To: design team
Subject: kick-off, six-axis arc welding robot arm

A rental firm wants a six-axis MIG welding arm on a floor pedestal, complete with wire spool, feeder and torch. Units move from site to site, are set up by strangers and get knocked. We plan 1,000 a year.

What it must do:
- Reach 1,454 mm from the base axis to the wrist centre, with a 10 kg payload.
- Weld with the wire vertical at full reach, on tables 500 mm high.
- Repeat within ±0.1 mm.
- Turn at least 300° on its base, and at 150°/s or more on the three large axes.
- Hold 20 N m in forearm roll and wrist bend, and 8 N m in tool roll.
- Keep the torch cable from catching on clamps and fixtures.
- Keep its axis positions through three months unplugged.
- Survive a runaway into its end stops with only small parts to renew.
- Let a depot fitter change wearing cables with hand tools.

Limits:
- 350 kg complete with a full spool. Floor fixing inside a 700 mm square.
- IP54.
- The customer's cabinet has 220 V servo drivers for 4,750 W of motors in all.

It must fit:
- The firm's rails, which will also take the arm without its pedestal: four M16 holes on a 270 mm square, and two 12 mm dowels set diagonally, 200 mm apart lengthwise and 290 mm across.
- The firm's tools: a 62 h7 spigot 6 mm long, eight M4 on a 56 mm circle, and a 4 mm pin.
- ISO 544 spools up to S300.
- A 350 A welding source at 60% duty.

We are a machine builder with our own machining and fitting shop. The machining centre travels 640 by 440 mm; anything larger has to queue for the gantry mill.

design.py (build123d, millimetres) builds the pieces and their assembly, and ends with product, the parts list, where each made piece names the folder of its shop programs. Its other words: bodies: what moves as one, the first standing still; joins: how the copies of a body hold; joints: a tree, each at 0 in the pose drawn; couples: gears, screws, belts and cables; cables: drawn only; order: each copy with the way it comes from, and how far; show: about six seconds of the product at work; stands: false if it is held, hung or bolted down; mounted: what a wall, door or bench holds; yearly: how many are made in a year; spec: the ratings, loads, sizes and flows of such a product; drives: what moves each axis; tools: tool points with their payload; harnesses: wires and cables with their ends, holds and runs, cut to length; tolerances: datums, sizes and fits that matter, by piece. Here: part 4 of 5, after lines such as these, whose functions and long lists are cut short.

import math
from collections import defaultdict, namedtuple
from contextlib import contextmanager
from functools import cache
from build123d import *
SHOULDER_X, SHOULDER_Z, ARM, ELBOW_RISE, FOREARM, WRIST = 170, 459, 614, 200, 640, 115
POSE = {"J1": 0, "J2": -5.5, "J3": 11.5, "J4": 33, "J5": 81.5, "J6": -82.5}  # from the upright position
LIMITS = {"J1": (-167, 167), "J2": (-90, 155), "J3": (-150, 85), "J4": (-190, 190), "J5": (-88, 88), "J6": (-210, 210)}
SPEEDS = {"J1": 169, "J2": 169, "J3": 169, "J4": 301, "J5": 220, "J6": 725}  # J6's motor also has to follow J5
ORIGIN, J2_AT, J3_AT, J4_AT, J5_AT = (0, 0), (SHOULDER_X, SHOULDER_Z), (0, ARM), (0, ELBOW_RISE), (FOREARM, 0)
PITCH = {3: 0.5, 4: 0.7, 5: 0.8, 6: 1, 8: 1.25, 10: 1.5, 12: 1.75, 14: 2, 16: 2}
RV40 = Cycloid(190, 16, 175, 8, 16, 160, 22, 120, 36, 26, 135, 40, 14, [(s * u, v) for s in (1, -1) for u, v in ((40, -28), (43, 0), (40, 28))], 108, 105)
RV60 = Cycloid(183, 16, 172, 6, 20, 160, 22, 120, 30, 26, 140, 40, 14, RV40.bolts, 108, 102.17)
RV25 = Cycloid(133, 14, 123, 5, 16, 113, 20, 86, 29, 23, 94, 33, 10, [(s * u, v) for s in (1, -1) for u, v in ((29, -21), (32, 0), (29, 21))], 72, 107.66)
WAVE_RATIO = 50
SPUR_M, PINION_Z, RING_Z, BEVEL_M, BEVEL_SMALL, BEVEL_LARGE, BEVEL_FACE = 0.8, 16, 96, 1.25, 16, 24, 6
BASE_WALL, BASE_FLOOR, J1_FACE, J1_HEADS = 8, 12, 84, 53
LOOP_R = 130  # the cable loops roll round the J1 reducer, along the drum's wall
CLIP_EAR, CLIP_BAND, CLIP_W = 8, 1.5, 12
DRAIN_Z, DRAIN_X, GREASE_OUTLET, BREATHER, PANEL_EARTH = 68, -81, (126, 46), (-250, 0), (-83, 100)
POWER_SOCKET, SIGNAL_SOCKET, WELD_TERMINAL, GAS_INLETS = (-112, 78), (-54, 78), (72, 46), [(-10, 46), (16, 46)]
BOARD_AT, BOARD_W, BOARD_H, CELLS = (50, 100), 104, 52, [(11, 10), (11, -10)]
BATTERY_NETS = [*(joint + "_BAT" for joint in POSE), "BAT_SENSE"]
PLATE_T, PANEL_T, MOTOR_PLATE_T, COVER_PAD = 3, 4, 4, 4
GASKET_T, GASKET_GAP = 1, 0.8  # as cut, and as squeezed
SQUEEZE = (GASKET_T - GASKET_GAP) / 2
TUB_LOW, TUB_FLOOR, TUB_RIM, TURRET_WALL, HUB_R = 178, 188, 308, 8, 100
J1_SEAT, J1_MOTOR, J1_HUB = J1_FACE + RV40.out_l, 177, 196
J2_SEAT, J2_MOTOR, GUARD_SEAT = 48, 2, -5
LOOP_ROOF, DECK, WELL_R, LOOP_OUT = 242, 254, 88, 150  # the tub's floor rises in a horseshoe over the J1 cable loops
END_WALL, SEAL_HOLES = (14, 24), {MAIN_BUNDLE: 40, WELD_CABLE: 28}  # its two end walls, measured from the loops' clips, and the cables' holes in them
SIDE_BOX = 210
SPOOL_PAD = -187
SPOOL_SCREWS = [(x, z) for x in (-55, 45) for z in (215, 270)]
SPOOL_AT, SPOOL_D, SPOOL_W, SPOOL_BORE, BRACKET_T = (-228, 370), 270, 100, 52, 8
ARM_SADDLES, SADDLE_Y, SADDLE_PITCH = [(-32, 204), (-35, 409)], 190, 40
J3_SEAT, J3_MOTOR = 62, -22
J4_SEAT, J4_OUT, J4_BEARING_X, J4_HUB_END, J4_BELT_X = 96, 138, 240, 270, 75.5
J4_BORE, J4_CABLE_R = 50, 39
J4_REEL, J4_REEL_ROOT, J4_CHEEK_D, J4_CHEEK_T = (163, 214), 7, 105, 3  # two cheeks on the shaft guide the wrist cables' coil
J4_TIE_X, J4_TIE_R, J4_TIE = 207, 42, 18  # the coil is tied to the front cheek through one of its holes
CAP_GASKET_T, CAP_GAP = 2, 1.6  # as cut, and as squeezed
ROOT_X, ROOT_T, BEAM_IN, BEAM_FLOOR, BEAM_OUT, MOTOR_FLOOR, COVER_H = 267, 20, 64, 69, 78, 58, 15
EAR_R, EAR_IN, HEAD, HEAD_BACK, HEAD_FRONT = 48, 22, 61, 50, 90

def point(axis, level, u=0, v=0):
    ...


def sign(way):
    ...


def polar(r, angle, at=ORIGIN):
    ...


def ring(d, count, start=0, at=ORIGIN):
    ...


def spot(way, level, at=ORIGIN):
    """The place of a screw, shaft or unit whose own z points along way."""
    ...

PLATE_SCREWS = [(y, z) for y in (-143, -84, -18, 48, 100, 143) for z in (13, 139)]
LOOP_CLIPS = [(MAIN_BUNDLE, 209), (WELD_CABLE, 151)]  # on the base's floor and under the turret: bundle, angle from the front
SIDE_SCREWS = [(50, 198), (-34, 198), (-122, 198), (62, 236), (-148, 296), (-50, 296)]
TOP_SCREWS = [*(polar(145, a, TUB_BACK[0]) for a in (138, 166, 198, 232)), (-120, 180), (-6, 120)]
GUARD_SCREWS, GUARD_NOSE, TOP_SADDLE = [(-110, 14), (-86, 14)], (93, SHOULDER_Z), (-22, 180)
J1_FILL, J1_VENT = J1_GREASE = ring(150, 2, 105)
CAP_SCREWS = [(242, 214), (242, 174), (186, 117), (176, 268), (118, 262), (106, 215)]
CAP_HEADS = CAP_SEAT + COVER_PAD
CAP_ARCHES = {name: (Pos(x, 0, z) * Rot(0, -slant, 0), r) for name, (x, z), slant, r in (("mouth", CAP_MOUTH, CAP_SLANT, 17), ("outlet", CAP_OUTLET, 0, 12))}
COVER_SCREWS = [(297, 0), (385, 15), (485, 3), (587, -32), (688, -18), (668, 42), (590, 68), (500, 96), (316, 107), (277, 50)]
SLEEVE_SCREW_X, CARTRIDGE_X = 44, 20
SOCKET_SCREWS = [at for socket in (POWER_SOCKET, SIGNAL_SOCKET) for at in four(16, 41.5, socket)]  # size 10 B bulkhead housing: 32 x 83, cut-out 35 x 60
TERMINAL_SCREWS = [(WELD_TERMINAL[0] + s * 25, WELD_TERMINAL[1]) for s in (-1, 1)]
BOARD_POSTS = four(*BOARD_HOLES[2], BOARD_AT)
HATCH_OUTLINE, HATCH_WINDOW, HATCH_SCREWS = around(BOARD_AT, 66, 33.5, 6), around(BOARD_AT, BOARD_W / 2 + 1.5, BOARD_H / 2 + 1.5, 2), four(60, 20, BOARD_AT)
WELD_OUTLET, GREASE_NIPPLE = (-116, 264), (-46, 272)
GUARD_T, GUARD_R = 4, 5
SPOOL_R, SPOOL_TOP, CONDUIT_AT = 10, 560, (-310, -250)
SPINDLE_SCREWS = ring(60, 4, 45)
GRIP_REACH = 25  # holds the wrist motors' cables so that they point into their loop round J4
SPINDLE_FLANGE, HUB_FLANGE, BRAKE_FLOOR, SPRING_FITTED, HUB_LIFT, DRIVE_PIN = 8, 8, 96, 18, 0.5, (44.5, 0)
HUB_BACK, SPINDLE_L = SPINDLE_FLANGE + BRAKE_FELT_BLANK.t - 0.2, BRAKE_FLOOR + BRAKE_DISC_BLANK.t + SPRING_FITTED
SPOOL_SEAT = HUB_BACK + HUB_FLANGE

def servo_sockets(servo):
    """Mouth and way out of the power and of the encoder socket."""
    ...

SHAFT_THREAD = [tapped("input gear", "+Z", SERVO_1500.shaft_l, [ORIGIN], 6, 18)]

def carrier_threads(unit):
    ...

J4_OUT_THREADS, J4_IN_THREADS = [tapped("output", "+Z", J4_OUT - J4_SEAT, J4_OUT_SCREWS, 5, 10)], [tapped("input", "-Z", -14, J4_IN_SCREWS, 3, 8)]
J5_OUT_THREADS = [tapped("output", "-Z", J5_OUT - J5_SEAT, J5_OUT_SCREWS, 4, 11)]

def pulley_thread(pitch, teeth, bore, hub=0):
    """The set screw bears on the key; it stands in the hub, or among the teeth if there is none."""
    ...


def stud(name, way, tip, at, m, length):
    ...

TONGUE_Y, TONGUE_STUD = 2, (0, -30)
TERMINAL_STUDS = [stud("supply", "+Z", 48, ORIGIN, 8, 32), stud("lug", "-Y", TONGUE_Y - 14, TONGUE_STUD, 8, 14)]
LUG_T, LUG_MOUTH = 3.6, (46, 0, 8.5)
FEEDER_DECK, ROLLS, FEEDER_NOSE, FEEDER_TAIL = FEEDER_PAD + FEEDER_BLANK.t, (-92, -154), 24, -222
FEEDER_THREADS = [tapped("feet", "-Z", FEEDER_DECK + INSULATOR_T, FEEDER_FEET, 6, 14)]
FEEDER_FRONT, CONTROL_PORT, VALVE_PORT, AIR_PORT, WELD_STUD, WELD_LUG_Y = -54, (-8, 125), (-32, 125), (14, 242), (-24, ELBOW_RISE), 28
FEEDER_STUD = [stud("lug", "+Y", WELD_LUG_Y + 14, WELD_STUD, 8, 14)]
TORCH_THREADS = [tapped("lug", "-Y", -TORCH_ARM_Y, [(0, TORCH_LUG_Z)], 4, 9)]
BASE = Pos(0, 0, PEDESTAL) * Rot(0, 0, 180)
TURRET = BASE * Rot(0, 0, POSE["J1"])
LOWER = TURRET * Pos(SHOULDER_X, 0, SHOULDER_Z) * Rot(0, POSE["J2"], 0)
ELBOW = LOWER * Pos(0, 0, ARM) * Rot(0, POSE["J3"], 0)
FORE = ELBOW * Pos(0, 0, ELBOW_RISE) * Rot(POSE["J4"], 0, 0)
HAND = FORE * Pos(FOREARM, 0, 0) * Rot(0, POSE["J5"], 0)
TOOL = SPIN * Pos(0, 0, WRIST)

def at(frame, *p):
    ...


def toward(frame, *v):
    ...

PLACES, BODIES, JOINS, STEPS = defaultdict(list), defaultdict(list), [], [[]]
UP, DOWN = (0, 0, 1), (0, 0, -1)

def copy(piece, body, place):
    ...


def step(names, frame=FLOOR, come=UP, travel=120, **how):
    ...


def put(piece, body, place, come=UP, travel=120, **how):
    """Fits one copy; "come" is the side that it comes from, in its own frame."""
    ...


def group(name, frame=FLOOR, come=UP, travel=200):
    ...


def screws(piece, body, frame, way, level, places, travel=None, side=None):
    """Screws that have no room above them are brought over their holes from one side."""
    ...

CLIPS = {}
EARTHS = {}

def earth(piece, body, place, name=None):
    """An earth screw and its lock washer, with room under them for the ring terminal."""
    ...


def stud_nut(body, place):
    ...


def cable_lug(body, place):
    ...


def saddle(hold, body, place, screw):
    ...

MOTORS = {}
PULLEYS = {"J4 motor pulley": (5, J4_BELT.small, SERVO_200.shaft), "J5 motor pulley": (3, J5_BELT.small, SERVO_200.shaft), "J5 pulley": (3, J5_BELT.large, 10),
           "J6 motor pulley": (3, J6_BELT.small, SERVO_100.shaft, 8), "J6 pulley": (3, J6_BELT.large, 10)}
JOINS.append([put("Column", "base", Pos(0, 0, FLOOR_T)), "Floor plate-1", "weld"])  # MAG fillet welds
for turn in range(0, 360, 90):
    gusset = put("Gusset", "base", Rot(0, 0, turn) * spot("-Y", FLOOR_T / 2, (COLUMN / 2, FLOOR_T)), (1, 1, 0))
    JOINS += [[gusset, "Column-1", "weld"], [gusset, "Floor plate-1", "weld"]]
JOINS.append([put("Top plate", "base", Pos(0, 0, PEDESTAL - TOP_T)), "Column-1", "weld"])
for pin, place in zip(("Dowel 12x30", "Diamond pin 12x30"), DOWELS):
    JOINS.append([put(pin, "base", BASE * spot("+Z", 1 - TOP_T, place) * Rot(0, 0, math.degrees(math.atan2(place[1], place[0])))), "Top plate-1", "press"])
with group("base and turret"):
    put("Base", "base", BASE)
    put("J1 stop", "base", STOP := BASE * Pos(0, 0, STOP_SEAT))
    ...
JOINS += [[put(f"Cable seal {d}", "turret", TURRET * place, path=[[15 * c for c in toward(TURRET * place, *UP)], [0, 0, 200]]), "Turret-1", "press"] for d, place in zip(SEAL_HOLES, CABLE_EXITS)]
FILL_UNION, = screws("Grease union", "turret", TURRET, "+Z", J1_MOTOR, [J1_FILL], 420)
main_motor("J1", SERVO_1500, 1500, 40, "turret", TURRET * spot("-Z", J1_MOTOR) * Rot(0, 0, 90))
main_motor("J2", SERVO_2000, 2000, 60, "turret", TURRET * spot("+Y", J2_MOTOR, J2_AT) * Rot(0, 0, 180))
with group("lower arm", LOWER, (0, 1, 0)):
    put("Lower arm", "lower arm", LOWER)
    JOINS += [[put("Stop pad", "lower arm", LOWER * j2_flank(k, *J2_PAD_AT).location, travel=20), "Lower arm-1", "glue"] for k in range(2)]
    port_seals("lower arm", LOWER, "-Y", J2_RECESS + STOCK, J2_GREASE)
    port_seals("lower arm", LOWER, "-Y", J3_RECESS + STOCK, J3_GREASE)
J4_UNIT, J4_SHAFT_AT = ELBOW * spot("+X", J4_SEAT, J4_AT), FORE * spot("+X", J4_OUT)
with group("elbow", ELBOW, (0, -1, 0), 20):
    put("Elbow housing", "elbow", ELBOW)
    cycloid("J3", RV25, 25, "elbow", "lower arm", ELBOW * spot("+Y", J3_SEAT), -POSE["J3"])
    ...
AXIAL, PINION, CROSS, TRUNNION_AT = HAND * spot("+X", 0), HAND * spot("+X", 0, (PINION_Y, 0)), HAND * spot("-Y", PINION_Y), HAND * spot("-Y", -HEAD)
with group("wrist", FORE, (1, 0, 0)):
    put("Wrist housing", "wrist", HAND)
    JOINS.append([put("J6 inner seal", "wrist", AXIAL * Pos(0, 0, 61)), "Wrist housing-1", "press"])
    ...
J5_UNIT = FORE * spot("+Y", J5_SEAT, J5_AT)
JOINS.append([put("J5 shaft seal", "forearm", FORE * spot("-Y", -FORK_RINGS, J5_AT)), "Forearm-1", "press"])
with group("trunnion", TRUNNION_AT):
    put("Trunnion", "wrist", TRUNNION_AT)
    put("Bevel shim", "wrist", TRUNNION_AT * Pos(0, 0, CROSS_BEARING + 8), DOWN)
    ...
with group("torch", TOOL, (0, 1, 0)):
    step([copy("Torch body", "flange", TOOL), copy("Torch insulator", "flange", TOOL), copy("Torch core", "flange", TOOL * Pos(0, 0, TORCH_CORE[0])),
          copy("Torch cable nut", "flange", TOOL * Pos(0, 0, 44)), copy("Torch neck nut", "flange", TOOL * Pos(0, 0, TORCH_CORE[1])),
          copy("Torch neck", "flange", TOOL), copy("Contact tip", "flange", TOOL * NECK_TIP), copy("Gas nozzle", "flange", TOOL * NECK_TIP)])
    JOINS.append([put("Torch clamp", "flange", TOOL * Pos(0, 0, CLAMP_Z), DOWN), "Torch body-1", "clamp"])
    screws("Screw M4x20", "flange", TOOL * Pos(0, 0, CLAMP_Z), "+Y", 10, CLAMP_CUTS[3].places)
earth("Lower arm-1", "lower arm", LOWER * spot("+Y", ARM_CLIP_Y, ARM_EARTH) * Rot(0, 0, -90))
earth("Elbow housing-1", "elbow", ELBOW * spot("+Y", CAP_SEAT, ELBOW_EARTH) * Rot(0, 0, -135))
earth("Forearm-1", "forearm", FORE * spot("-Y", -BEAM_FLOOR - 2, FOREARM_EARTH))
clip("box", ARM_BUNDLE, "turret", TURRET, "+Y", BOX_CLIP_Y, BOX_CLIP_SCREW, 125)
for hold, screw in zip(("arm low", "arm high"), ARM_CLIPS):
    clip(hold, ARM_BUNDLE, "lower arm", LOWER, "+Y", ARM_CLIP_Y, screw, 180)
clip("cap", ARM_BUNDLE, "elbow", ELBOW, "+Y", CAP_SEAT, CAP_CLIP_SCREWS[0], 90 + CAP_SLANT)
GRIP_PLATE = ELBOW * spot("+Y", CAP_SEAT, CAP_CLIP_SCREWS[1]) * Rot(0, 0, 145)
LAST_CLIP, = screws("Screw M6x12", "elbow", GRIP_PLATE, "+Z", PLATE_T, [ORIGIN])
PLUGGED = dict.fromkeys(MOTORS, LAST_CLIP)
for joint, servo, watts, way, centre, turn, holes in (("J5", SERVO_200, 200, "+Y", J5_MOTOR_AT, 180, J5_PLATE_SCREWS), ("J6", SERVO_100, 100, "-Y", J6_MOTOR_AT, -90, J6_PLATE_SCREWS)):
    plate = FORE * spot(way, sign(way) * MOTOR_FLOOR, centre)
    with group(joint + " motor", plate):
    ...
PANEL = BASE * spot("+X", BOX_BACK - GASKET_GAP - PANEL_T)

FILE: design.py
TERMINAL, HATCH = PANEL * spot("-Z", 0, WELD_TERMINAL), PANEL * Pos(0, 0, -GASKET_GAP - PLATE_T)
put("Connector gasket", "base", PANEL * Pos(0, 0, PANEL_T - SQUEEZE), DOWN)
with group("connector plate", PANEL, DOWN):
    put("Connector plate", "base", PANEL)
    for socket in (POWER_SOCKET, SIGNAL_SOCKET):
        put("Base socket", "base", PANEL * spot("-Z", 0, socket))
    put("Welding terminal", "base", TERMINAL)
    screws("Screw M4x8", "base", PANEL, "-Z", -4, SOCKET_SCREWS + TERMINAL_SCREWS)
    BASE_LUG = cable_lug("base", TERMINAL * spot("-Y", TONGUE_Y, TONGUE_STUD) * Rot(0, 0, -110))
    stud_nut("base", TERMINAL * Pos(0, 0, 16))  # for the welding source's lead, whose rubber boot covers it
    earth("Connector plate-1", "base", PANEL * spot("+Z", PANEL_T, PANEL_EARTH) * Rot(0, 0, -90), "panel")
    screws("Grease outlet", "base", PANEL, "-Z", 0, [GREASE_OUTLET], 30)
    screws("Gas inlet", "base", PANEL, "-Z", 0, GAS_INLETS, 30)
    screws("Bulkhead nut", "base", PANEL, "+Z", PANEL_T, [*GAS_INLETS, GREASE_OUTLET], 30)
screws("Screw M5x12", "base", PANEL, "-Z", 0, PLATE_SCREWS)
put("Hatch gasket", "base", HATCH * Pos(0, 0, PLATE_T - SQUEEZE), DOWN)
with group("battery hatch", HATCH, DOWN):
    put("Battery hatch", "base", HATCH)
    for post in BOARD_POSTS:
        JOINS.append([put("Standoff", "base", HATCH * Pos(*post), DOWN), "Battery hatch-1", "press"])
    put("Battery board", "base", HATCH * Pos(*BOARD_AT, 8))
    screws("Screw M3x8", "base", HATCH, "+Z", 9.6, BOARD_POSTS)
screws("Screw M4x8", "base", HATCH, "-Z", 0, HATCH_SCREWS)

# covers
CAP = ELBOW * Pos(0, CAP_GAP, 0)
for name, (place, _) in CAP_ARCHES.items():
    JOINS.append([put(f"Cap {name} foam", "elbow", CAP * place * Pos(-1, 0, 0), in_place="wound"), "Elbow cap gasket-1", "glue"])
put("Elbow cap", "elbow", CAP, (0, 1, 0))
screws("Screw M4x12", "elbow", CAP, "+Y", CAP_HEADS, CAP_SCREWS, 60)
for way, name in (("+Y", "Left"), ("-Y", "Right")):
    side = sign(way)
    put("Forearm gasket", "forearm", FORE * spot("-Y", side * (BEAM_OUT + GASKET_GAP / 2) + GASKET_T / 2), (0, 0, -side))
    put(name + " forearm cover", "forearm", FORE * Pos(0, side * (BEAM_OUT + GASKET_GAP), 0), (0, side, 0))
    screws("Screw M4x12", "forearm", FORE, way, side * (BEAM_OUT + GASKET_GAP + COVER_PAD), COVER_SCREWS, 30)
NIPPLE = TURRET * spot("+Y", SIDE_BOX + PLATE_T, GREASE_NIPPLE)
with group("side cover", NIPPLE):  # threaded over the welding cable's free end, lug and all
    put("Turret side cover", "turret", TURRET * spot("-Y", SIDE_BOX + PLATE_T))
    put("Grease nipple", "turret", NIPPLE)
    screws("Bulkhead nut", "turret", NIPPLE, "-Z", -PLATE_T, [ORIGIN], 30)
screws("Cover screw M5x10", "turret", TURRET, "+Y", SIDE_BOX + PLATE_T, SIDE_SCREWS)
put("Welding cable grommet", "turret", TURRET * spot("+Y", SIDE_BOX, WELD_OUTLET))
with group("top cover", TURRET, (-1, 0, 0.2), 300):
    put("Turret top cover", "turret", TURRET * Pos(0, 0, TUB_RIM))
    JOINS += [[nut, "Turret top cover-1", "press"] for nut in screws("Clinch nut", "turret", TURRET, "-Z", TUB_RIM, GUARD_SCREWS, 20)]
screws("Cover screw M5x10", "turret", TURRET, "+Z", TUB_RIM + PLATE_T, TOP_SCREWS)
put("Motor guard", "turret", TURRET * spot("-Y", GUARD_SEAT), (-1, 0.3, 0.1), 30)
screws("Cover screw M5x10", "turret", TURRET, "+Z", TUB_RIM + PLATE_T + GUARD_T, GUARD_SCREWS)
screws("Cover screw M5x10", "turret", TURRET, "-Y", GUARD_SEAT - GUARD_T, [GUARD_NOSE])
saddle("weld top", "turret", TURRET * spot("+Z", TUB_RIM + PLATE_T, TOP_SADDLE) * Rot(0, 0, 90), "Cover screw M5x12")
for hold, place in zip(("weld low", "weld high"), ARM_SADDLES):
    saddle(hold, "lower arm", LOWER * spot("+Y", SADDLE_Y, place), "Cover screw M5x12")
FEEDER_LUG = cable_lug("elbow", ELBOW * spot("+Y", WELD_LUG_Y, WELD_STUD) * Rot(0, 0, 131))

# wire spool on its braked spindle
SPINDLE_AT, CONDUIT = TURRET * spot("-Y", SPOOL_PAD - BRACKET_T, SPOOL_AT), TURRET * spot("+Z", SPOOL_TOP, CONDUIT_AT)
put("Spool bracket", "turret", TURRET * spot("-Y", SPOOL_PAD))
screws("Screw M10x20", "turret", TURRET, "-Y", SPOOL_PAD - BRACKET_T, SPOOL_SCREWS)
put("Spool spindle", "turret", SPINDLE_AT)
screws("Screw M6x16", "turret", SPINDLE_AT, "-Z", -BRACKET_T, SPINDLE_SCREWS)
put("Conduit socket", "turret", CONDUIT)
screws("Conduit nut", "turret", CONDUIT, "-Z", -BRACKET_T, [ORIGIN], 20)
JOINS.append([put("Spool brake felt", "turret", SPINDLE_AT * Pos(0, 0, SPINDLE_FLANGE)), "Spool spindle-1", "glue"])
with group("spool hub", SPINDLE_AT):
    put("Spool hub", "spool", SPINDLE_AT)
    JOINS.append([put("Dowel 8x20", "spool", SPINDLE_AT * Pos(*DRIVE_PIN, HUB_BACK)), "Spool hub-1", "press"])
put("Spool brake disc", "turret", SPINDLE_AT * Pos(0, 0, BRAKE_FLOOR))
put("Spool brake spring", "turret", SPINDLE_AT * Pos(0, 0, SPINDLE_L - SPRING_FITTED))
put("Spool brake washer", "turret", SPINDLE_AT * Pos(0, 0, SPINDLE_L))
screws("Screw M10x20", "turret", SPINDLE_AT, "+Z", SPINDLE_L + 2.5, [ORIGIN], 60)
step([copy("Wire spool", "spool", SPINDLE_AT * Pos(0, 0, SPOOL_SEAT)), copy("Welding wire coil", "spool", SPINDLE_AT * Pos(0, 0, SPOOL_SEAT + 6))], SPINDLE_AT, travel=200)
put("Spool hand nut", "spool", SPINDLE_AT * Pos(0, 0, SPOOL_SEAT + SPOOL_W))


# All drivers stand in the cabinet, whose two-channel stop circuit cuts the motor supply and drops the brakes.
#   220 V three-phase, from six servo drivers, power socket 1 to 36: J1 6 A, J2 7.5 A, J3 3 A, J4 and J5 1.5 A, J6 1 A
#   24 V, from each driver's brake output, in a thin cable of its own on J1 and J2 and in the motor's cable on the others: 0.8 A on J1 to J3, 0.3 A on J4 to J6
#   24 V, from the welding source, power socket 37 to 40: feeder motor 3.3 A, gas valve 0.3 A
#   5 V and an RS-485 pair, from each driver, signal socket 1 to 36: 0.15 A for each encoder; the screens go to 39 to 41, which the cabinet earths
#   3.6 V, from the battery board, in the encoder cables: 60 microamperes each; its monitor is on signal socket 37 and 38
#   earth, power socket 41 and 42: a screw on the connector plate and on each link up to the forearm, besides the earth core of each motor cable
#   welding current, from the terminal to the feeder and on to the torch: 350 A with the arc on 60% of the time, 270 A without end;
#   the feeder stands on an insulating plate and bushes, the torch's core in its own sleeve, and the current returns through the work
# Shielding gas goes to the feeder's valve, which passes it to the torch socket; air goes to that socket's non-return nipple, and blows the nozzle clean.
MOTOR_CABLES = {"J1": (1, 7, 6), "J2": (1.5, 7.5, 7.5), "J3": (0.5, 7, 3), "J4": (0.25, 5.6, 1.5), "J5": (0.25, 5.6, 1.5), "J6": (0.25, 5.6, 1)}  # mm2, diameter with thin-walled ETFE cores, amperes
SLIM_CABLE = 4.6  # every encoder cable, and with a thin jacket the power cables in the J4 coil
WELD_AMPS = 270


def end(on, by, frame, place, out, **ways):
    return {"on": on, "by": by, "at": at(frame, *place), "out": toward(frame, *out), **{word: toward(frame, *way) for word, way in ways.items()}}


def breakout(frame, place, along, **more):
    return {"at": at(frame, *place), "along": toward(frame, *along), **more}


def led(frame, *points):
    return [at(frame, *p) for p in points]


def j1_loop(length, d, start, way):
    """From a clip on the base's floor round the reducer, up in a half circle, and back under the turret's deck."""
    low, high = BASE_FLOOR + 2 * CLIP_BAND + d / 2, LOOP_ROOF - CLIP_BAND - d / 2
    strand = math.degrees((length - math.pi * (high - low) / 2) / 2 / LOOP_R)
    bend = [polar((high - low) / 2, a, (0, (high + low) / 2)) for a in range(-90, 91, 30)]
    rows = [(strand / 3, low), (2 * strand / 3, low), *((strand + math.degrees(ahead / LOOP_R), z) for ahead, z in bend), (2 * strand / 3, high), (strand / 3, high)]
    return [length, *led(BASE, *((*polar(LOOP_R, start + way * a), z) for a, z in rows))]


def j4_coil(length, turns, r):
    """From the side box onto the top of the shaft's reel, and round it to the tie."""
    first, sweep, steps = J4_REEL[0] + 8.5, 360 * turns + J4_TIE + POSE["J4"] - 90, 15 * turns
    return [length, *led(ELBOW, (first, 70, ELBOW_RISE + r), *((first + (J4_TIE_X - first) * k / steps, *polar(r, 90 + sweep * k / steps, J4_AT)) for k in range(steps)))]


def motor_ends(joints):
    ends = {}
    for joint in joints:
        servo, _, place, names = MOTORS[joint]
        plugs = ("M17 6", "M12 8") if servo.side > 100 else ("Micro-Fit 2x3", "Micro-Fit 2x4")
        ways = {"exit": (0, 1 if joint == "J3" else -1, 0)} if servo.side > 100 else {"row": UP}
        for kind, plug, socket in zip(("motor", "encoder"), plugs, servo_sockets(servo)):
            ends[f"{joint} {kind}"] = {**end(names[0], plug, place, *socket, **ways), "fitted_in_place": True, "keyed": "marked with its axis", "after": PLUGGED[joint]}
    return ends

def earth_ends(names):
    return {name: {**end(EARTHS[name][0], "ring M4", EARTHS[name][1], (0, 0, 0), (1, 0, 0), row=UP), "fitted_in_place": True, "after": EARTHS[name][2]} for name in names}


def motor_cables(joint, start, first, finish, last):
    """The power and the encoder cable of one motor between two pairs of plugs; "first" and "last" count the motors before it on each.
    The two large motors' brakes have cables of their own, so that no cable is too thick for the J1 loop."""
    (mm2, d, amps), brake = MOTOR_CABLES[joint], 0.8 if MOTORS[joint][0].side > 100 else 0.3
    power = (("U", "red", amps), ("V", "white", amps), ("W", "black", amps), ("PE", "green-yellow", 0), ("BRAKE+", "brown", brake), ("BRAKE-", "blue", brake))
    signal = (("5V", "red", 0.15), ("0V", "black", 0.15), ("SD+", "blue", 0.02), ("SD-", "violet", 0.02), ("BAT", "orange", 0.001), ("GND", "brown", 0.001))
    screen = ["SCREEN", *(str(39 + k // 2 if plug == "signal" else 13 + k if plug == "wrist signal" else 7) for plug, k in ((start[1], first), (finish[1], last))), "bare", 0]
    power, signal = ([[net if net in ("PE", "GND") else f"{joint}_{net}", str(6 * first + pin), str(6 * last + pin), colour, load] for pin, (net, colour, load) in enumerate(cores, 1)] for cores in (power, signal))
    for size, across, cores in [(mm2, d, power[:4]), (0.25, 4.2, power[4:])] if mm2 >= 1 else [(mm2, d, power)]:
        yield {"kind": f"{len(cores)}x{size} robot cable", "d": across, "from": start[0], "to": finish[0], "cores": cores}
    yield {"kind": "6x0.14 screened twisted-pair robot cable", "d": SLIM_CABLE, "from": start[1], "to": finish[1], "cores": [*signal, screen]}


def motor_plugs(joint):
    return joint + " motor", joint + " encoder"


# The wrist harness parts from the arm's at two plug pairs under the elbow's cap.
ARM_AXES, WRIST_AXES, SOCKETS = ("J1", "J2", "J3", "J4"), ("J5", "J6"), ("power", "signal")
WRIST_PLUGS, WRIST_PLUG_WAY = {"wrist power": (170, 171, 196), "wrist signal": (181, 171, 196)}, Vector(0.1, 0.05, 1)
EARTH_CHAIN = ["base earth", "turret earth", "lower arm earth", "elbow earth"]


def wrist_plugs(side, mate):
    return {name: {"by": "Micro-Fit 2x7", "at": at(ELBOW, *place), "out": toward(ELBOW, *(WRIST_PLUG_WAY * side)), "row": toward(ELBOW, 0, 1, -0.05), "body": "elbow",
                   "mates": f"{mate}.{name}", "keyed": "the power pair has its sockets on the arm, the signal pair on the wrist", "after": LAST_CLIP} for name, place in WRIST_PLUGS.items()}


ARM_HARNESS = {
    "name": "Arm", "after": CLIPS["base"]["after"],
    "ends": {
        **{name: {**end("Connector plate-1", "heavy-duty 42", PANEL, (*place, 8), UP), "drawn": f"Base socket-{k}", "amps": 10, "keyed": "coding pins"}
           for k, (name, place) in enumerate(zip(SOCKETS, (POWER_SOCKET, SIGNAL_SOCKET)), 1)},
        **{f"{name} in": end(f"Gas inlet-{k}", "fitting", PANEL, (*place, 16), UP) for k, (name, place) in enumerate(zip(("gas", "air"), GAS_INLETS), 1)},
        "battery": {"board": "Battery board-1", "ref": "J1"},
        **motor_ends(ARM_AXES), **wrist_plugs(-1, "Wrist"), **earth_ends(["panel earth", *EARTH_CHAIN]),
        "feeder": {**end("Wire feeder frame-1", "M12 4", ELBOW, (FEEDER_FRONT, *CONTROL_PORT), (1, 0, 0)), "fitted_in_place": True, "after": LAST_CLIP},
        "gas out": {**end("Wire feeder frame-1", "fitting", ELBOW, (FEEDER_FRONT, *VALVE_PORT), (1, 0, 0)), "after": LAST_CLIP},
        "air out": {**end("Wire feeder torch socket-1", "fitting", ELBOW, (4, *AIR_PORT), (-1, 0, 0)), "after": LAST_CLIP},
    },
    "holds": {
        **{name: CLIPS[name] for name in ("base", "tub", "motors", "box", "arm low", "arm high", "cap")},
        "sockets": breakout(BASE, (-176, -28, 48), (1, 0, -0.3)),
        "turret": breakout(TURRET, (-148, 56, 270), (0.3, 1, 0.2)),
        "port": breakout(PORT, (0, 0, PLATE_T / 2), UP, by="Motor port grommet-1", after=LAST_CLIP),
        "feeder lines": breakout(ELBOW, (30, 72, 152), (-0.5, -1, -0.3)),
    },
    "runs": [
        ["power", 155, "sockets"], ["signal", 128, "sockets"], ["gas in", 112, "sockets"], ["air in", 124, "sockets"],
        {"via": ["battery", 240, *led(BASE, (-235, 60, 100), (-235, -20, 92)), "signal"], "cover": "ties"},
        {"via": ["sockets", 81, "base"], "cover": "ties"},
        # In the J1 loop the cables lie untied in a wear sleeve, so that each bends on its own.
        {"via": ["base", *j1_loop(720, *LOOP_CLIPS[0], 1), "tub"], "cover": "sleeve"},
        {"via": ["tub", 145, *led(TURRET, (-131, -32, 226), (-151, 12, 244)), "turret"], "cover": "ties"},
        {"via": ["turret", 400, *led(TURRET, (-90, 108, 266), (-30, 126, 264), (40, 116, 264), (100, 58, 264)), "motors"], "cover": "ties"},
        ["motors", 170, *led(TURRET, (92, -88, 286)), "J1 motor"], ["motors", 190, *led(TURRET, (100, -80, 310)), "J1 encoder"],
        ["motors", 260, *led(TURRET, (88, -112, 320)), "J2 motor"], ["motors", 270, *led(TURRET, (98, -120, 325)), "J2 encoder"],
        {"via": ["turret", 250, *led(TURRET, (-118, 113, 268), (-92, 165, 244), (-42, 184, 224)), "box"], "cover": "ties"},
        {"via": ["box", 465, *led(TURRET, (70, 186, 290), (140, 170, 365), (172, 156, 456)), "arm low"], "cover": "grey sleeve"},
        {"via": ["arm low", 350, *led(LOWER, (-30, 135, 320)), "arm high"], "cover": "ties"},
        {"via": ["arm high", 405, *led(LOWER, (-60, 158, 575), (-50, 162, 660)), "cap"], "cover": "grey sleeve"},
        {"via": ["cap", 315, *led(ELBOW, (180, 125, 172), (185, 60, 150), (160, 15, 105), (128, -12, 70)), "port"], "cover": "ties"},
        ["port", 152, "J3 motor"], ["port", 162, "J3 encoder"], ["port", 142, "J4 motor"], ["port", 152, "J4 encoder"],
        {"via": ["cap", 420, *led(ELBOW, (158, 165, 183), (135, 160, 198), (94, 152.6, 176), (55, 120, 166)), "feeder lines"], "cover": "sleeve"},
        ["feeder lines", 110, "feeder"], ["feeder lines", 150, "gas out"],
        ["feeder lines", 300, *led(ELBOW, (-10, 52, 140), (-50, 56, 142), (-96, 45, 186), (-66, 26, 236)), "air out"],
        ["cap", 70, "wrist power"], ["cap", 78, "wrist signal"],
        ["power", 140, *led(BASE, (-250, -108, 66), (-250, -88, 48), (-278, -83, 56)), "panel earth"], ["sockets", 80, "base earth"], ["motors", 100, "turret earth"],
        ["arm low", 105, *led(LOWER, (-26, 132, 186), (-48, 126, 186)), "lower arm earth"], ["cap", 125, *led(ELBOW, (180, 150, 165)), "elbow earth"],
    ],
    "wires": [["PE", a, b + ".1", "1.5 mm2 flex green-yellow"] for a, b in zip(["power.41", "power.42", *(name + ".1" for name in EARTH_CHAIN)], ["panel earth", *EARTH_CHAIN])]
    + [["PE", "elbow earth.1", "wrist power.13", "0.75 mm2 flex green-yellow"]]
    + [[net, f"battery.{2 * k + pin}", f"signal.{min(6 * k + 4, 36) + pin}", f"AWG26 {colour}", 0.001] for k, name in enumerate(BATTERY_NETS) for pin, net, colour in ((1, name, "orange"), (2, "GND", "brown"))],
    "cables": [
        *(cable for k, joint in enumerate(ARM_AXES) for cable in motor_cables(joint, SOCKETS, k, motor_plugs(joint), 0)),
        *(cable for k, joint in enumerate(WRIST_AXES) for cable in motor_cables(joint, SOCKETS, len(ARM_AXES) + k, list(WRIST_PLUGS), k)),
        {"kind": "4x0.5 robot cable", "d": 6, "from": "power", "to": "feeder",
         "cores": [["FEED+", "37", "1", "brown", 3.3], ["FEED-", "38", "3", "blue", 3.3], ["GAS+", "39", "2", "white", 0.3], ["GAS-", "40", "4", "black", 0.3]]},
        *({"kind": "PU hose 8x5 black", "d": 8, "from": name + " in", "to": name + " out"} for name in ("gas", "air")),
    ],
}
WRIST_HARNESS = {
    "name": "Wrist", "after": "Cable grip-1",
    "ends": {**wrist_plugs(1, "Arm"), **motor_ends(WRIST_AXES), **earth_ends(["forearm earth"])},
    "holds": {
        "wrist": breakout(GRIP_PLATE, (GRIP_REACH, 0, PLATE_T / 2), DOWN, by="Cable grip grommet-1", after=LAST_CLIP),
        "coil": breakout(FORE, (J4_TIE_X, *polar(J4_TIE_R, J4_TIE)), (0.08, *polar(1, J4_TIE + 90)), tie="J4 hollow shaft-1"),
        "J4 shaft": breakout(FORE, (J4_BEARING_X + 8, 0, J4_CABLE_R), (1, 0, 0), by="Cable grip-1"),
        "forearm": breakout(FORE, (316, 0, 45), (1, 0, 0.1)),
    },
    "runs": [
        ["wrist power", 55, "wrist"], ["wrist signal", 55, "wrist"],
        # The sleeved coil opens and closes between the reel's cheeks like a clock spring.
        {"via": ["wrist", *j4_coil(920, 3, 44), "coil"], "cover": "sleeve"},
        {"via": ["coil", 77, *led(FORE, (J4_TIE_X + 5, *polar(43, 62))), "J4 shaft"], "cover": "ties"}, {"via": ["J4 shaft", 70, "forearm"], "cover": "ties"},
        ["forearm", 75, "J5 motor"], ["forearm", 85, "J5 encoder"],
        ["forearm", 205, *led(FORE, (338, -24, 56), (316, -46, 72), (294, -20, 76), (320, 12, 63)), "J6 motor"],  # service loops
        ["forearm", 226, *led(FORE, (339, -24, 62), (316, -46, 84), (293, -14, 88), (318, 24, 68)), "J6 encoder"],
        ["forearm", 135, *led(FORE, (350, -22, 44), (360, -60, 48), (348, -74, 48)), "forearm earth"],
    ],
    "wires": [["PE", "wrist power.13", "forearm earth.1", "0.75 mm2 flex green-yellow"]],
    "cables": [{**cable, "d": SLIM_CABLE} for k, joint in enumerate(WRIST_AXES) for cable in motor_cables(joint, list(WRIST_PLUGS), k, motor_plugs(joint), 0)],
}
WELDING_HARNESS = {
    "name": "Welding cable", "after": CLIPS["weld base"]["after"],
    "ends": {name: {**end(on, "ring M8", lug, LUG_MOUTH, (1, 0, 0), row=UP), "drawn": f"Welding cable lug-{k}", "mm2": 95, "fitted_in_place": name == "feeder"}
             for k, (name, on, lug) in enumerate((("terminal", "Welding terminal-1", BASE_LUG), ("feeder", "Wire feeder torch socket-1", FEEDER_LUG)), 1)},
    "holds": {name: hold for name, hold in CLIPS.items() if name.startswith("weld")},
    "runs": [{"cover": "sleeve", "via": [
        "terminal", 131, "weld base",
        *j1_loop(760, *LOOP_CLIPS[1], -1), "weld tub",
        630, *led(TURRET, (-133, 27, 233), (-134, 0, 246), (-116, -14, 268), (-96, 4, 288), (-98, 45, 294), (-118, 100, 292), (-134, 150, 270), (-116, 211, 264), (-88, 238, 290), (-64, 212, 324)), "weld top",
        535, *led(TURRET, (62, 196, 326), (132, 200, 380), (160, 200, 460), (143, 202, 564)), "weld low", 205.5, "weld high",
        610, *led(LOWER, (-40, 205, 445), (-77, 205, 477), (-162, 200, 521), (-196, 185, 589), (-172, 150, 648)), *led(ELBOW, (-118, 100, 69), (-82, 55, 130)), "feeder"]}],
    "wires": [["WELD+", "terminal.1", "feeder.1", "95 mm2 flex silicone black", WELD_AMPS]],
}
# The torch cable is sold with the torch: copper ropes round a gas tube that holds the wire's liner, with a screwed plug at each end.
TORCH_STRANDS = ring(14.5, 8)
TORCH_ENDS = {"feeder": ("Wire feeder torch socket-1", "ferrule", ELBOW * spot("+X", FEEDER_NOSE, J4_AT)), "torch": ("Torch cable nut-1", "lead", TOOL * spot("-Z", 44))}
TORCH_HARNESS = {  # through the hollow J4, the fork and the hollow J6
    "name": "Torch cable",
    "ends": {name: {**end(on, by, face, (0, 0, 0), UP), "pins": {str(k): at(face, *p, 0) for k, p in enumerate(TORCH_STRANDS, 1)}} for name, (on, by, face) in TORCH_ENDS.items()},
    "runs": [{"via": ["feeder", 785, *led(FORE, (150, 0, 0), (290, 0, 0), (450, 0, 6), (570, 0, 18)), *led(HAND, (15, 0, -14), (90, 0, 0)), "torch"], "cover": "sleeve"}],
    "wires": [["WELD+", f"feeder.{k}", f"torch.{k}", "6 mm2 flex silicone black", WELD_AMPS / len(TORCH_STRANDS)] for k, _ in enumerate(TORCH_STRANDS, 1)],
    "cables": [{"kind": "PU hose 8x6 black", "d": 8, "from": "feeder", "to": "torch"}, {"kind": "steel spiral liner hose for 1.2 mm welding wire", "d": 4, "from": "feeder", "to": "torch"}],
}
GREASE_LINE = {  # from the nipple on the side cover to the J1 reducer
    "name": "J1 grease line", "after": FILL_UNION,
    "ends": {"nipple": end("Grease nipple-1", "fitting", NIPPLE, (0, 0, -14), DOWN), "reducer": end(FILL_UNION, "fitting", TURRET, (*J1_FILL, J1_MOTOR + 18), UP)},
    "runs": [["reducer", 205, *led(TURRET, (-21, 76, 250), (-32, 108, 280), (-43, 150, 278)), "nipple"]],
    "cables": [{"kind": "PU hose 6x4 black", "d": 6, "from": "nipple", "to": "reducer"}],
}
DRAIN_LINE = {  # new grease enters on top and drives the old out at the reducer's bottom, to the connector plate
    "name": "J1 drain line", "after": DRAIN_UNION,
    "ends": {"outlet": end("Grease outlet-1", "fitting", PANEL, (*GREASE_OUTLET, 14), UP), "reducer": end(DRAIN_UNION, "fitting", BASE, (DRAIN_X - 18, 0, DRAIN_Z), (-1, 0, 0))},
    "runs": [["reducer", 285, *led(BASE, (-160, 10, 80), (-200, 60, 90), (-235, 118, 62)), "outlet"]],
    "cables": [{"kind": "PU hose 6x4 black", "d": 6, "from": "reducer", "to": "outlet"}],
}
HARNESSES = [ARM_HARNESS, WRIST_HARNESS, WELDING_HARNESS, TORCH_HARNESS, GREASE_LINE, DRAIN_LINE]

# ================================================================ pieces
BLUE, NAVY, BLACK = "#22aef2 paint", "#2233bb paint", "#1d1f24 paint"
S235, DC01, C45, CRMO, A356, AL6061, NBR = "mild steel S235", "steel DC01", "steel C45", "alloy steel 42CrMo4", "aluminium A356", "aluminium 6061-T6", "rubber NBR"
SERVO_NAMES = {watts: f"AC servo motor {watts} W 220 V, {torque} N m at {rated} rpm, {most} rpm at most, with shaft seal, 24 V brake {brake} N m and 17-bit absolute encoder"
               for watts, torque, rated, most, brake in ((2000, 7.7, 2500, 3000, 10), (1500, 6, 2400, 3000, 10), (750, 2.4, 3000, 4500, 4), (200, 0.64, 3000, 5000, 1.3), (100, 0.32, 3000, 5000, 0.35))}
RV40_NAME = "two-stage cycloidal reducer size 40E, 105 to 1, 412 N m, with angular contact main bearings for 1666 N m and output seal"
RV60_NAME = "two-stage cycloidal reducer size 60N, 102.17 to 1, 600 N m, with angular contact main bearings for 2000 N m and output seal"
RV25_NAME = "two-stage cycloidal reducer size 25N, 107.66 to 1, 245 N m, with angular contact main bearings for 784 N m and output seal"
J4_WAVE_NAME = "strain wave reducer, large hollow unit 32, 50 to 1, 43 N m, bore 56, with crossed roller bearing"
J5_WAVE_NAME = "strain wave reducer, sealed unit 20, 50 to 1, 25 N m, with input shaft and crossed roller bearing"
FEEDER_NAME = "four-roll MIG feed unit with gear motor 24 V 80 W and gas valve"
TORCH_NAME = "air-cooled robot MIG torch 350 A, 35 degree neck"
SPOOL_NAME = "spool 270 with 15 kg of 1.2 mm welding wire"


def made(folder, material, finish):
    return {"folder": folder, "material": material, "finish": finish}


def bought(name, material, finish, grams, taps=(), **more):
    threads = [{"male": c.kind == "stud", "d": c.size, "pitch": PITCH[c.size], "from": list(point(c.way, c.level, *p)), "to": list(point(c.way, c.level - sign(c.way) * c.depth, *p))} for c in taps for p in c.places]
    return {"bought": name, "material": material, "finish": finish, "grams": grams, **({"threads": threads} if threads else {}), **more}


PIECES = {
    "Floor plate": made("floor_plate", S235, NAVY),
    "Column": made("column", S235, NAVY),
    "Gusset": made("gusset", S235, NAVY),
    "Top plate": made("top_plate", S235, NAVY),
    "Base": made("base", "cast iron", BLUE),
    "J1 stop": made("j1_stop", S235, BLUE),
    "Stop pad": made("stop_pad", NBR, "black rubber"),
    "Glide liner": made("glide_liner", "PET", "white plastic"),
    "Connector plate": made("connector_plate", DC01, BLACK),
    "Connector gasket": made("connector_gasket", NBR, "black rubber"),
    "Battery hatch": made("battery_hatch", DC01, BLACK),
    "Hatch gasket": made("hatch_gasket", NBR, "black rubber"),
    "Battery board": made("battery_board", "FR4", "green plastic"),
    "Turret": made("turret", "ductile iron", BLUE),
    "Turret top cover": made("top_cover", DC01, BLACK),
    "Turret side cover": made("side_cover", DC01, BLACK),
    "Motor guard": made("motor_guard", S235, BLACK),
    "Lower arm": made("lower_arm", "ductile iron", BLUE),
    "Elbow housing": made("elbow_housing", A356, BLUE),
    "Elbow cap": made("elbow_cap", A356, BLUE),
    "Elbow cap gasket": made("cap_gasket", NBR, "#1f8fd0 rubber"),
    "Cable grip plate": made("grip_plate", DC01, "zinc steel"),
    "Motor port plate": made("port_plate", DC01, BLUE),
    "Belt cover": made("belt_cover", A356, BLUE),
    "J4 hollow shaft": made("j4_shaft", "aluminium 7075-T6", "grey aluminium"),
    "J4 pulley": made("j4_pulley", AL6061, "aluminium"),
    "J4 liner": made("j4_liner", "acetal (POM)", "black plastic"),
    "Forearm": made("forearm", A356, BLUE),
    "Left forearm cover": made("left_cover", A356, BLUE),
    "Right forearm cover": made("right_cover", A356, BLUE),
    "Forearm gasket": made("forearm_gasket", NBR, "#1f8fd0 rubber"),
    "J4 motor plate": made("j4_motor_plate", S235, "zinc steel"),
    "J5 motor plate": made("j5_motor_plate", S235, "zinc steel"),
    "J6 motor plate": made("j6_motor_plate", S235, "zinc steel"),
    "Wrist housing": made("wrist_housing", A356, BLUE),
    "Trunnion": made("trunnion", C45, "steel"),
    "J6 cross shaft": made("cross_shaft", CRMO, "steel"),
    "J6 pinion shaft": made("pinion_shaft", "case-hardening steel 16MnCr5", "steel"),
    "Bearing sleeve": made("bearing_sleeve", C45, "steel"),
    "J6 ring gear": made("ring_gear", CRMO, "steel"),
    "J6 bearing cap": made("bearing_cap", AL6061, BLACK),
    "Tool flange": made("tool_flange", C45, "nickel"),
    "Torch adapter": made("torch_adapter", AL6061, "aluminium"),
    "Torch arm": made("torch_arm", AL6061, "aluminium"),
    "Torch clamp": made("torch_clamp", AL6061, "aluminium"),
    "Feeder bracket": made("feeder_bracket", S235, BLACK),
    "Feeder insulator": made("feeder_insulator", "acetal (POM)", "black plastic"),
    "Spool bracket": made("spool_bracket", S235, BLACK),
    "Spool spindle": made("spool_spindle", AL6061, "aluminium"),
    "Spool hub": made("spool_hub", "acetal (POM)", "black plastic"),
    "Spool hand nut": made("hand_nut", "acetal (POM)", "black plastic"),
    "Spool brake disc": made("brake_disc", S235, "zinc steel"),
    "Spool brake felt": made("brake_felt", "felt", "grey felt"),
    "Servo motor 2000 W": bought(SERVO_NAMES[2000], "aluminium", "black paint", 8000),
    "Servo rotor 2000 W": bought(SERVO_NAMES[2000], "steel", "steel", 2300, SHAFT_THREAD),
    "Servo motor 1500 W": bought(SERVO_NAMES[1500], "aluminium", "black paint", 7200),
    "Servo rotor 1500 W": bought(SERVO_NAMES[1500], "steel", "steel", 2000, SHAFT_THREAD),
    "Servo motor 750 W": bought(SERVO_NAMES[750], "aluminium", "black paint", 4900),
    "Servo rotor 750 W": bought(SERVO_NAMES[750], "steel", "steel", 1300, SHAFT_THREAD),
    "Servo motor 200 W": bought(SERVO_NAMES[200], "aluminium", "black paint", 1050),
    "Servo rotor 200 W": bought(SERVO_NAMES[200], "steel", "steel", 300),
    "Servo motor 100 W": bought(SERVO_NAMES[100], "aluminium", "black paint", 520),
    "Servo rotor 100 W": bought(SERVO_NAMES[100], "steel", "steel", 130),
    "Reducer 40 case": bought(RV40_NAME, "alloy steel", BLUE, 3700),
    "Reducer 40 carrier": bought(RV40_NAME, "alloy steel", "blackened steel", 5400, carrier_threads(RV40)),
    "Reducer 40 input gear": bought(RV40_NAME, "alloy steel", "steel", 200),
    "Reducer 40 O-ring": {"bought": "ORING 157x2"},
    "Reducer 60 case": bought(RV60_NAME, "alloy steel", BLUE, 3700),
    "Reducer 60 carrier": bought(RV60_NAME, "alloy steel", "blackened steel", 5200, carrier_threads(RV60)),
    "Reducer 60 input gear": bought(RV60_NAME, "alloy steel", "steel", 185),
    "Reducer 60 O-ring": {"bought": "ORING 157x2"},
    "Reducer 25 case": bought(RV25_NAME, "alloy steel", BLUE, 1600),
    "Reducer 25 carrier": bought(RV25_NAME, "alloy steel", "blackened steel", 2200, carrier_threads(RV25)),
    "Reducer 25 input gear": bought(RV25_NAME, "alloy steel", "steel", 220),
    "Reducer 25 O-ring": {"bought": "ORING 110x2"},
    "J4 reducer housing": bought(J4_WAVE_NAME, "alloy steel", "grey steel", 1100),
    "J4 reducer output": bought(J4_WAVE_NAME, "bearing steel", "steel", 600, J4_OUT_THREADS),
    "J4 wave generator": bought(J4_WAVE_NAME, "alloy steel", "steel", 350, J4_IN_THREADS),
    "J5 reducer housing": bought(J5_WAVE_NAME, "alloy steel", "grey steel", 400),
    "J5 reducer output": bought(J5_WAVE_NAME, "bearing steel", "steel", 270, J5_OUT_THREADS),
    "J5 wave generator": bought(J5_WAVE_NAME, "alloy steel", "steel", 110),
    "J4 motor pulley": bought("flanged timing pulley HTD 5M, 50 teeth, 9 mm belt, bore 11 with keyway, narrow", "aluminium", "aluminium", 150, pulley_thread(*PULLEYS["J4 motor pulley"])),
    "J5 motor pulley": bought("flanged timing pulley HTD 3M, 32 teeth, 9 mm belt, bore 11 with keyway, narrow", "aluminium", "aluminium", 19, pulley_thread(*PULLEYS["J5 motor pulley"])),
    "J5 pulley": bought("flanged timing pulley HTD 3M, 40 teeth, 9 mm belt, bore 10 with keyway, narrow", "aluminium", "aluminium", 32, pulley_thread(*PULLEYS["J5 pulley"])),
    "J6 motor pulley": bought("flanged timing pulley HTD 3M, 18 teeth, 9 mm belt, bore 8 with keyway, narrow", "aluminium", "aluminium", 11, pulley_thread(*PULLEYS["J6 motor pulley"])),
    "J6 pulley": bought("flanged timing pulley HTD 3M, 80 teeth, 9 mm belt, bore 10 with keyway, narrow", "aluminium", "aluminium", 140, pulley_thread(*PULLEYS["J6 pulley"])),
    "J4 belt": bought("timing belt HTD 500-5M-9, 5 mm pitch, 9 wide, endless", "rubber", "black rubber", 18, flexible=True),
    "J5 belt": bought("timing belt HTD 564-3M-9, 3 mm pitch, 9 wide, endless", "rubber", "black rubber", 11, flexible=True),
    "J6 belt": bought("timing belt HTD 720-3M-9, 3 mm pitch, 9 wide, endless", "rubber", "black rubber", 14, flexible=True),
    "Bevel wheel": bought("bevel gear, module 1.25, 24 teeth, hardened, lapped with its pinion", "alloy steel", "steel", 25),
    "Bevel pinion": bought("bevel gear, module 1.25, 16 teeth, hardened, lapped with its wheel", "alloy steel", "steel", 13),
    "J4 bearing outer ring": bought("deep groove ball bearing 61820-2RS C3, 100 x 125 x 13, 18.3 kN", "bearing steel", "ground steel", 142),
    "J4 bearing inner ring": bought("deep groove ball bearing 61820-2RS C3, 100 x 125 x 13, 18.3 kN", "bearing steel", "ground steel", 127),
    "J4 bearing balls": bought("deep groove ball bearing 61820-2RS C3, 100 x 125 x 13, 18.3 kN", "bearing steel", "brass", 38),
    "J5 bearing outer ring": bought("deep groove ball bearing 61810-2RS C3, 50 x 65 x 7, 6.1 kN", "bearing steel", "ground steel", 24),
    "J5 bearing inner ring": bought("deep groove ball bearing 61810-2RS C3, 50 x 65 x 7, 6.1 kN", "bearing steel", "ground steel", 21),
    "J5 bearing balls": bought("deep groove ball bearing 61810-2RS C3, 50 x 65 x 7, 6.1 kN", "bearing steel", "brass", 7),
    "J6 bearing outer ring": bought("crossed roller bearing 6013, 60 x 90 x 13, preloaded, 24.3 kN", "bearing steel", "ground steel", 173),
    "J6 bearing inner ring": bought("crossed roller bearing 6013, 60 x 90 x 13, preloaded, 24.3 kN", "bearing steel", "ground steel", 127),
    "Pinion bearing outer ring": {"bought": "BEARING 6000"},
    "Pinion bearing inner ring": {"bought": "BEARING 6000"},
    "Cross shaft bearing outer ring": bought("deep groove ball bearing 6000-2RS, 10 x 26 x 8, 4.6 kN", "bearing steel", "ground steel", 14),
    "Cross shaft bearing inner ring": bought("deep groove ball bearing 6000-2RS, 10 x 26 x 8, 4.6 kN", "bearing steel", "ground steel", 5),
    "Nose bearing outer ring": {"bought": "BEARING 696"},
    "Nose bearing inner ring": {"bought": "BEARING 696"},
    "Bevel shim": bought("shim ring 19 x 26, steel, DIN 988, 0.5 or as the mesh needs", "steel", "steel", 1),
    "J6 bearing shim": bought("shim ring 80 x 90, steel, 0.5 or as the bearing needs, in steps of 0.025", "steel", "steel", 5),
    "Parallel key": bought("parallel key DIN6885 A 3 x 3 x 10, steel C45", C45, "bright steel", 0.66),
    "J1 face seal": bought("axial lip seal 295 x 303 x 10, nbr", "rubber", "black rubber", 35),
    "J4 shaft seal": bought("rotary shaft seal 100 x 125 x 10, type A, nbr", "rubber", "black rubber", 70),
    "J5 shaft seal": bought("rotary shaft seal 50 x 65 x 5, type A, nbr", "rubber", "black rubber", 12),
    "J6 shaft seal": bought("rotary shaft seal 70 x 85 x 7, type A, nbr", "rubber", "black rubber", 24),
    "J6 inner seal": bought("rotary shaft seal 50 x 60 x 7, type A, nbr", "rubber", "black rubber", 11),
    "Stop buffer": bought("stop buffer 26 x 22, polyurethane on a steel bush", "polyurethane", BLUE, 25),
    "Motor port grommet": bought("split rubber grommet for a 30 hole, wall 3, bore 13", "rubber", "black rubber", 7),
    "Cable grip": bought("split rubber cable grip for a 17 hole, bore 12, 16 long", "rubber", "black rubber", 2),
    "Cable grip grommet": bought("split rubber grommet for a 24 hole, wall 3, bore 12", "rubber", "black rubber", 4),
    **{f"Cable seal {d}": bought(f"split rubber sealing plug for a {hole} hole, bore {d}, 16 long, IP65", "rubber", "black rubber", grams) for (d, hole), grams in zip(SEAL_HOLES.items(), (15, 10))},
    "Welding cable grommet": bought("split rubber grommet for a 36 hole, wall 3, bore 17", "rubber", "black rubber", 10),
    "Cap mouth foam": bought("self-adhesive closed-cell EPDM tape 9 x 6, 110 long", "foam", "black rubber", 1, flexible=True),
    "Cap outlet foam": bought("self-adhesive closed-cell EPDM tape 6 x 6, 80 long", "foam", "black rubber", 0.5, flexible=True),
    "Cable clip 30": bought("cushioned P-clip DIN 3016, 30 x 12", "steel", "yellow zinc steel", 20),
    "Cable clip 26": bought("cushioned P-clip DIN 3016, 26 x 12", "steel", "yellow zinc steel", 18),
    "Cable clip 17": bought("cushioned P-clip DIN 3016, 17 x 12", "steel", "yellow zinc steel", 13),
    "Cable saddle": bought("cushioned two-hole cable saddle 17", "steel", "zinc steel", 22),
    "Base socket": bought("heavy-duty bulkhead socket, size 10 B, 42 contacts 10 A 250 V, two levers", "aluminium", "light grey paint", 220),
    "Welding terminal": bought("insulated feed-through terminal M8, 350 A", "brass", "black plastic", 90, TERMINAL_STUDS),
    "Grease nipple": bought("bulkhead grease nipple M10, with a socket for 6 mm hose", "steel", "zinc steel", 18, [stud("nut", "+Z", 0, ORIGIN, 10, 14)]),
    "Grease union": bought("round push-in union M8 for 6 mm hose", "brass", "nickel", 10, [stud("port", "+Z", 0, ORIGIN, 8, 8)]),
    "Grease outlet": bought("bulkhead grease relief valve M10, 0.2 bar, with a socket for 6 mm hose", "steel", "zinc steel", 20, [stud("nut", "+Z", 0, ORIGIN, 10, 14)]),
    "Breather": bought("sintered breather and drain plug M8 x 8, IP65", "brass", "brass", 2.5, [stud("port", "+Z", 0, ORIGIN, 8, 8)]),
    "Motor O-ring": {"bought": "ORING 112x2"},
    "Grease port O-ring": {"bought": "ORING 9x2"},
    "Welding cable lug": bought("tubular crimp lug 95 mm2, M8, tinned", "copper", "nickel", 42),
    "Lug nut": {"bought": "ISO4032 M8"},
    "Clinch nut": {"bought": "CLINCH M5"},
    "Spring washer M8": bought("spring lock washer M8, DIN 127 B, 8.1 x 14.8 x 2", "spring steel", "zinc steel", 1.7),
    "Spring washer M16": bought("spring lock washer M16, DIN 7980, square section, 16.2 x 24.4 x 3.5", "spring steel", "blackened steel", 7),
    "Spool brake spring": bought("compression spring, wire 2.5, outside 25, 28 long free, 10 N/mm", "spring steel", "zinc steel", 15),
    "Spool brake washer": bought("large washer ISO 7093 M10, 10.5 x 30 x 2.5", "steel", "zinc steel", 12),
    "Gas inlet": bought("push-in bulkhead union for 8 mm hose, M10", "brass", "nickel", 25, [stud("nut", "+Z", 0, ORIGIN, 10, 16)]),
    "Wire feeder frame": bought(FEEDER_NAME, "aluminium", "aluminium", 1900, FEEDER_THREADS),
    "Wire feeder gear motor": bought(FEEDER_NAME, "steel", "black paint", 2160),
    "Wire feeder torch socket": bought(FEEDER_NAME, "brass", "brass", 380, FEEDER_STUD),
    "Wire feeder front knob": bought(FEEDER_NAME, "PA6", "dark grey plastic", 15),
    "Wire feeder rear knob": bought(FEEDER_NAME, "PA6", "dark grey plastic", 15),
    "Insulating bush": bought("insulating shoulder bush for M6, 10 x 8, collar 22 x 3", "phenolic laminate", "black plastic", 2),
    "Feeder washer": bought("large washer ISO 7093 M6, 6.4 x 18 x 1.6", "steel", "zinc steel", 2.8),
    "Torch body": bought(TORCH_NAME, "aluminium", "aluminium", 195, TORCH_THREADS),
    "Torch insulator": bought(TORCH_NAME, "bakelite", "black plastic", 35),
    "Torch core": bought(TORCH_NAME, "brass", "brass", 150),
    "Torch cable nut": bought(TORCH_NAME, "brass", "brass", 90),
    "Torch neck nut": bought(TORCH_NAME, "brass", "brass", 90),
    "Torch neck": bought(TORCH_NAME, "copper", "dark grey plastic", 190),
    "Contact tip": bought(TORCH_NAME, "brass", "brass", 70),
    "Gas nozzle": bought(TORCH_NAME, "copper", "nickel", 50),
    "Wire spool": bought(SPOOL_NAME, "PS", "black plastic", 700),
    "Welding wire coil": bought(SPOOL_NAME, "steel", "copper", 15000),
    "Conduit socket": bought("insulating conduit coupling M12 with bend guard", "PA6", "black plastic", 125, [stud("nut", "+Z", 0, ORIGIN, 12, 20)]),
    "Bulkhead nut": {"bought": "ISO4035 M10"},
    "Conduit nut": {"bought": "ISO4032 M12"},
    "Floor anchor": bought("wedge anchor M20 x 135 with nut and washer", "steel", "blackened steel", 190),
    "Standoff": {"bought": "STANDOFF M3x8"},
    "Diamond pin 12x30": bought("dowel pin 12 x 30 with a diamond head, hardened and ground", "steel", "steel", 20),
    "Earth lock washer": bought("toothed lock washer DIN 6797 A 4.3", "spring steel", "zinc steel", 0.15),
    "Earth lock washer M6": bought("toothed lock washer DIN 6797 A 6.4", "spring steel", "zinc steel", 0.3),
    "Spring pin 2.5x14": bought("spring pin ISO 8752 2.5 x 14", "spring steel", "blackened steel", 0.4),
    "Cover screw M5x10": {"bought": "ISO7380 M5x10", "finish": "zinc steel"},
    "Cover screw M5x12": {"bought": "ISO7380 M5x12", "finish": "zinc steel"},
    "Dowel 4x14": {"bought": "ISO2338 4x14", "finish": "steel"},
    "Dowel 8x20": {"bought": "ISO2338 8x20", "finish": "steel"},
    "Dowel 12x30": {"bought": "ISO2338 12x30", "finish": "steel"},
    "Earth screw M4x10": {"bought": "ISO4762 M4x10", "finish": "zinc steel"},
    "Earth screw M6x12": {"bought": "ISO4762 M6x12", "finish": "zinc steel"},
    "Grease plug M8x8": {"bought": "ISO4026 M8x8", "finish": "blackened steel"},
    "Screw M3x8": {"bought": "ISO4762 M3x8", "finish": "blackened steel"},
    "Screw M3x10": {"bought": "ISO4762 M3x10", "finish": "blackened steel"},
    "Screw M3x12": {"bought": "ISO4762 M3x12", "finish": "blackened steel"},
    "Screw M3x20": {"bought": "ISO4762 M3x20", "finish": "blackened steel"},
    "Screw M3x25": {"bought": "ISO4762 M3x25", "finish": "blackened steel"},
    "Screw M4x8": {"bought": "ISO4762 M4x8", "finish": "blackened steel"},
    "Screw M4x10": {"bought": "ISO4762 M4x10", "finish": "blackened steel"},
    "Screw M4x12": {"bought": "ISO4762 M4x12", "finish": "blackened steel"},
    "Screw M4x16": {"bought": "ISO4762 M4x16", "finish": "blackened steel"},
    "Screw M4x20": {"bought": "ISO4762 M4x20", "finish": "blackened steel"},
    "Screw M4x25": {"bought": "ISO4762 M4x25", "finish": "blackened steel"},
    "Screw M5x12": {"bought": "ISO4762 M5x12", "finish": "blackened steel"},
    "Screw M5x16": {"bought": "ISO4762 M5x16", "finish": "blackened steel"},
    "Screw M5x25": {"bought": "ISO4762 M5x25", "finish": BLUE},
    "Screw M6x12": {"bought": "ISO4762 M6x12", "finish": "blackened steel"},
    "Screw M6x16": {"bought": "ISO4762 M6x16", "finish": "blackened steel"},
    "Screw M6x25": {"bought": "ISO4762 M6x25", "finish": "blackened steel"},
    "Screw M6x30": {"bought": "ISO4762 M6x30", "finish": BLUE},
    "Screw M6x50": {"bought": "ISO4762 M6x50", "finish": "blackened steel"},
    "Screw M6x60": {"bought": "ISO4762 M6x60", "finish": "blackened steel"},
    "Screw M6x80": {"bought": "ISO4762 M6x80", "finish": "blackened steel"},
    "Screw M8x20": {"bought": "ISO4762 M8x20", "finish": "blackened steel"},
    "Screw M8x25": {"bought": "ISO4762 M8x25", "finish": "blackened steel"},
    "Screw M8x30": {"bought": "ISO4762 M8x30", "finish": BLUE},
    "Screw M10x20": {"bought": "ISO4762 M10x20", "finish": "blackened steel"},
    "Screw M10x25": {"bought": "ISO4762 M10x25", "finish": BLUE},
    "Screw M10x30": {"bought": "ISO4762 M10x30", "finish": BLUE},
    "Screw M10x40": {"bought": "ISO4762 M10x40", "finish": BLUE},
    "Screw M14x50": {"bought": "ISO4762 M14x50", "finish": BLUE},
    "Screw M16x45": {"bought": "ISO4762 M16x45", "finish": "blackened steel"},
    "Set screw M3x3": {"bought": "ISO4026 M3x3", "finish": "blackened steel"},
    "Set screw M4x5": {"bought": "ISO4026 M4x5", "finish": "blackened steel"},
}


# ================================================================ joints and drives
def hinge(name, on, moves, frame, axis=UP, **more):
    travel = {"range": [limit - POSE[name] for limit in LIMITS[name]]} if name in LIMITS else {}
    return {"name": name, "type": "hinge", "on": on, "moves": moves, "at": at(frame, 0, 0, 0), "axis": toward(frame, *axis), **travel, **more}

JOINTS = [
    hinge("J1", "base", "turret", TURRET * Pos(0, 0, J1_SEAT)),
    hinge("J2", "turret", "lower arm", LOWER * spot("+Y", J2_SEAT)),
    hinge("J3", "lower arm", "elbow", ELBOW * spot("+Y", J3_SEAT)),
    hinge("J4", "elbow", "forearm", FORE * spot("+X", J4_BEARING_X)),
    hinge("J5", "forearm", "wrist", HAND * spot("+Y", 0)),
    hinge("J6", "wrist", "flange", AXIAL * Pos(0, 0, HEAD_FRONT)),
    *(hinge(joint + " rotor", body, joint + " rotor", place) for joint, (_, body, place, _) in MOTORS.items()),
    hinge("J4 input", "elbow", "J4 input", J4_UNIT),
    hinge("J5 input", "forearm", "J5 input", J5_UNIT),
    hinge("J6 pinion", "wrist", "J6 pinion", PINION * Pos(0, 0, SLEEVE_SCREW_X)),
    hinge("J6 cross shaft", "wrist", "J6 cross shaft", TRUNNION_AT * Pos(0, 0, 8)),
    hinge("spool", "turret", "spool", SPINDLE_AT * Pos(0, 0, SPOOL_W / 2), holds_by=["Spool brake felt-1", "Spool hub-1"]),  # the brake spring presses the hub on the felt
]
COUPLES = [
    {"follows": "J1 rotor", "drive": "J1", "ratio": RV40.ratio, "between": ["Reducer 40 input gear-1", "Reducer 40 carrier-1"], "unit": True},
    {"follows": "J2 rotor", "drive": "J2", "ratio": RV60.ratio, "between": ["Reducer 60 input gear-1", "Reducer 60 carrier-1"], "unit": True},
    {"follows": "J3 rotor", "drive": "J3", "ratio": -RV25.ratio, "between": ["Reducer 25 input gear-1", "Reducer 25 carrier-1"], "unit": True},
    {"follows": "J4 input", "drive": "J4", "ratio": -WAVE_RATIO, "between": ["J4 wave generator-1", "J4 reducer output-1"], "unit": True},
    {"follows": "J4 rotor", "drive": "J4 input", "between": ["J4 motor pulley-1", "J4 pulley-1"], "belt": "J4 belt-1"},
    {"follows": "J5 input", "drive": "J5", "ratio": -WAVE_RATIO, "between": ["J5 wave generator-1", "J5 reducer output-1"], "unit": True},
    {"follows": "J5 rotor", "drive": "J5 input", "between": ["J5 motor pulley-1", "J5 pulley-1"], "belt": "J5 belt-1"},
    {"follows": "J6 pinion", "drive": "J6", "ratio": -RING_Z / PINION_Z, "between": ["J6 pinion shaft-1", "J6 ring gear-1"]},
    {"follows": "J6 cross shaft", "drive": "J6 pinion", "ratio": -BEVEL_LARGE / BEVEL_SMALL, "between": ["Bevel pinion-1", "Bevel wheel-1"]},
    {"follows": "J6 rotor", "drive": "J6 cross shaft", "between": ["J6 motor pulley-1", "J6 pulley-1"], "belt": "J6 belt-1"},
]
# At full reach, the full payload and the torch ask 570 N m of J2 and 180 of J3. The cycloidal reducers pass 80% of their motors' torque.
TORQUES = {"J1": (412, 1029), "J2": (600, 1500), "J3": (205, 612), "J4": (24, 70), "J5": (25, 56), "J6": (11, 22)}  # rated and peak, the lesser of motor and gearing
DRIVES = [{"joint": joint, "by": MOTORS[joint][3], "rated": rated, "peak": peak, "speed": SPEEDS[joint], "brake": True, **({"with": "J5"} if joint == "J6" else {})} for joint, (rated, peak) in TORQUES.items()]
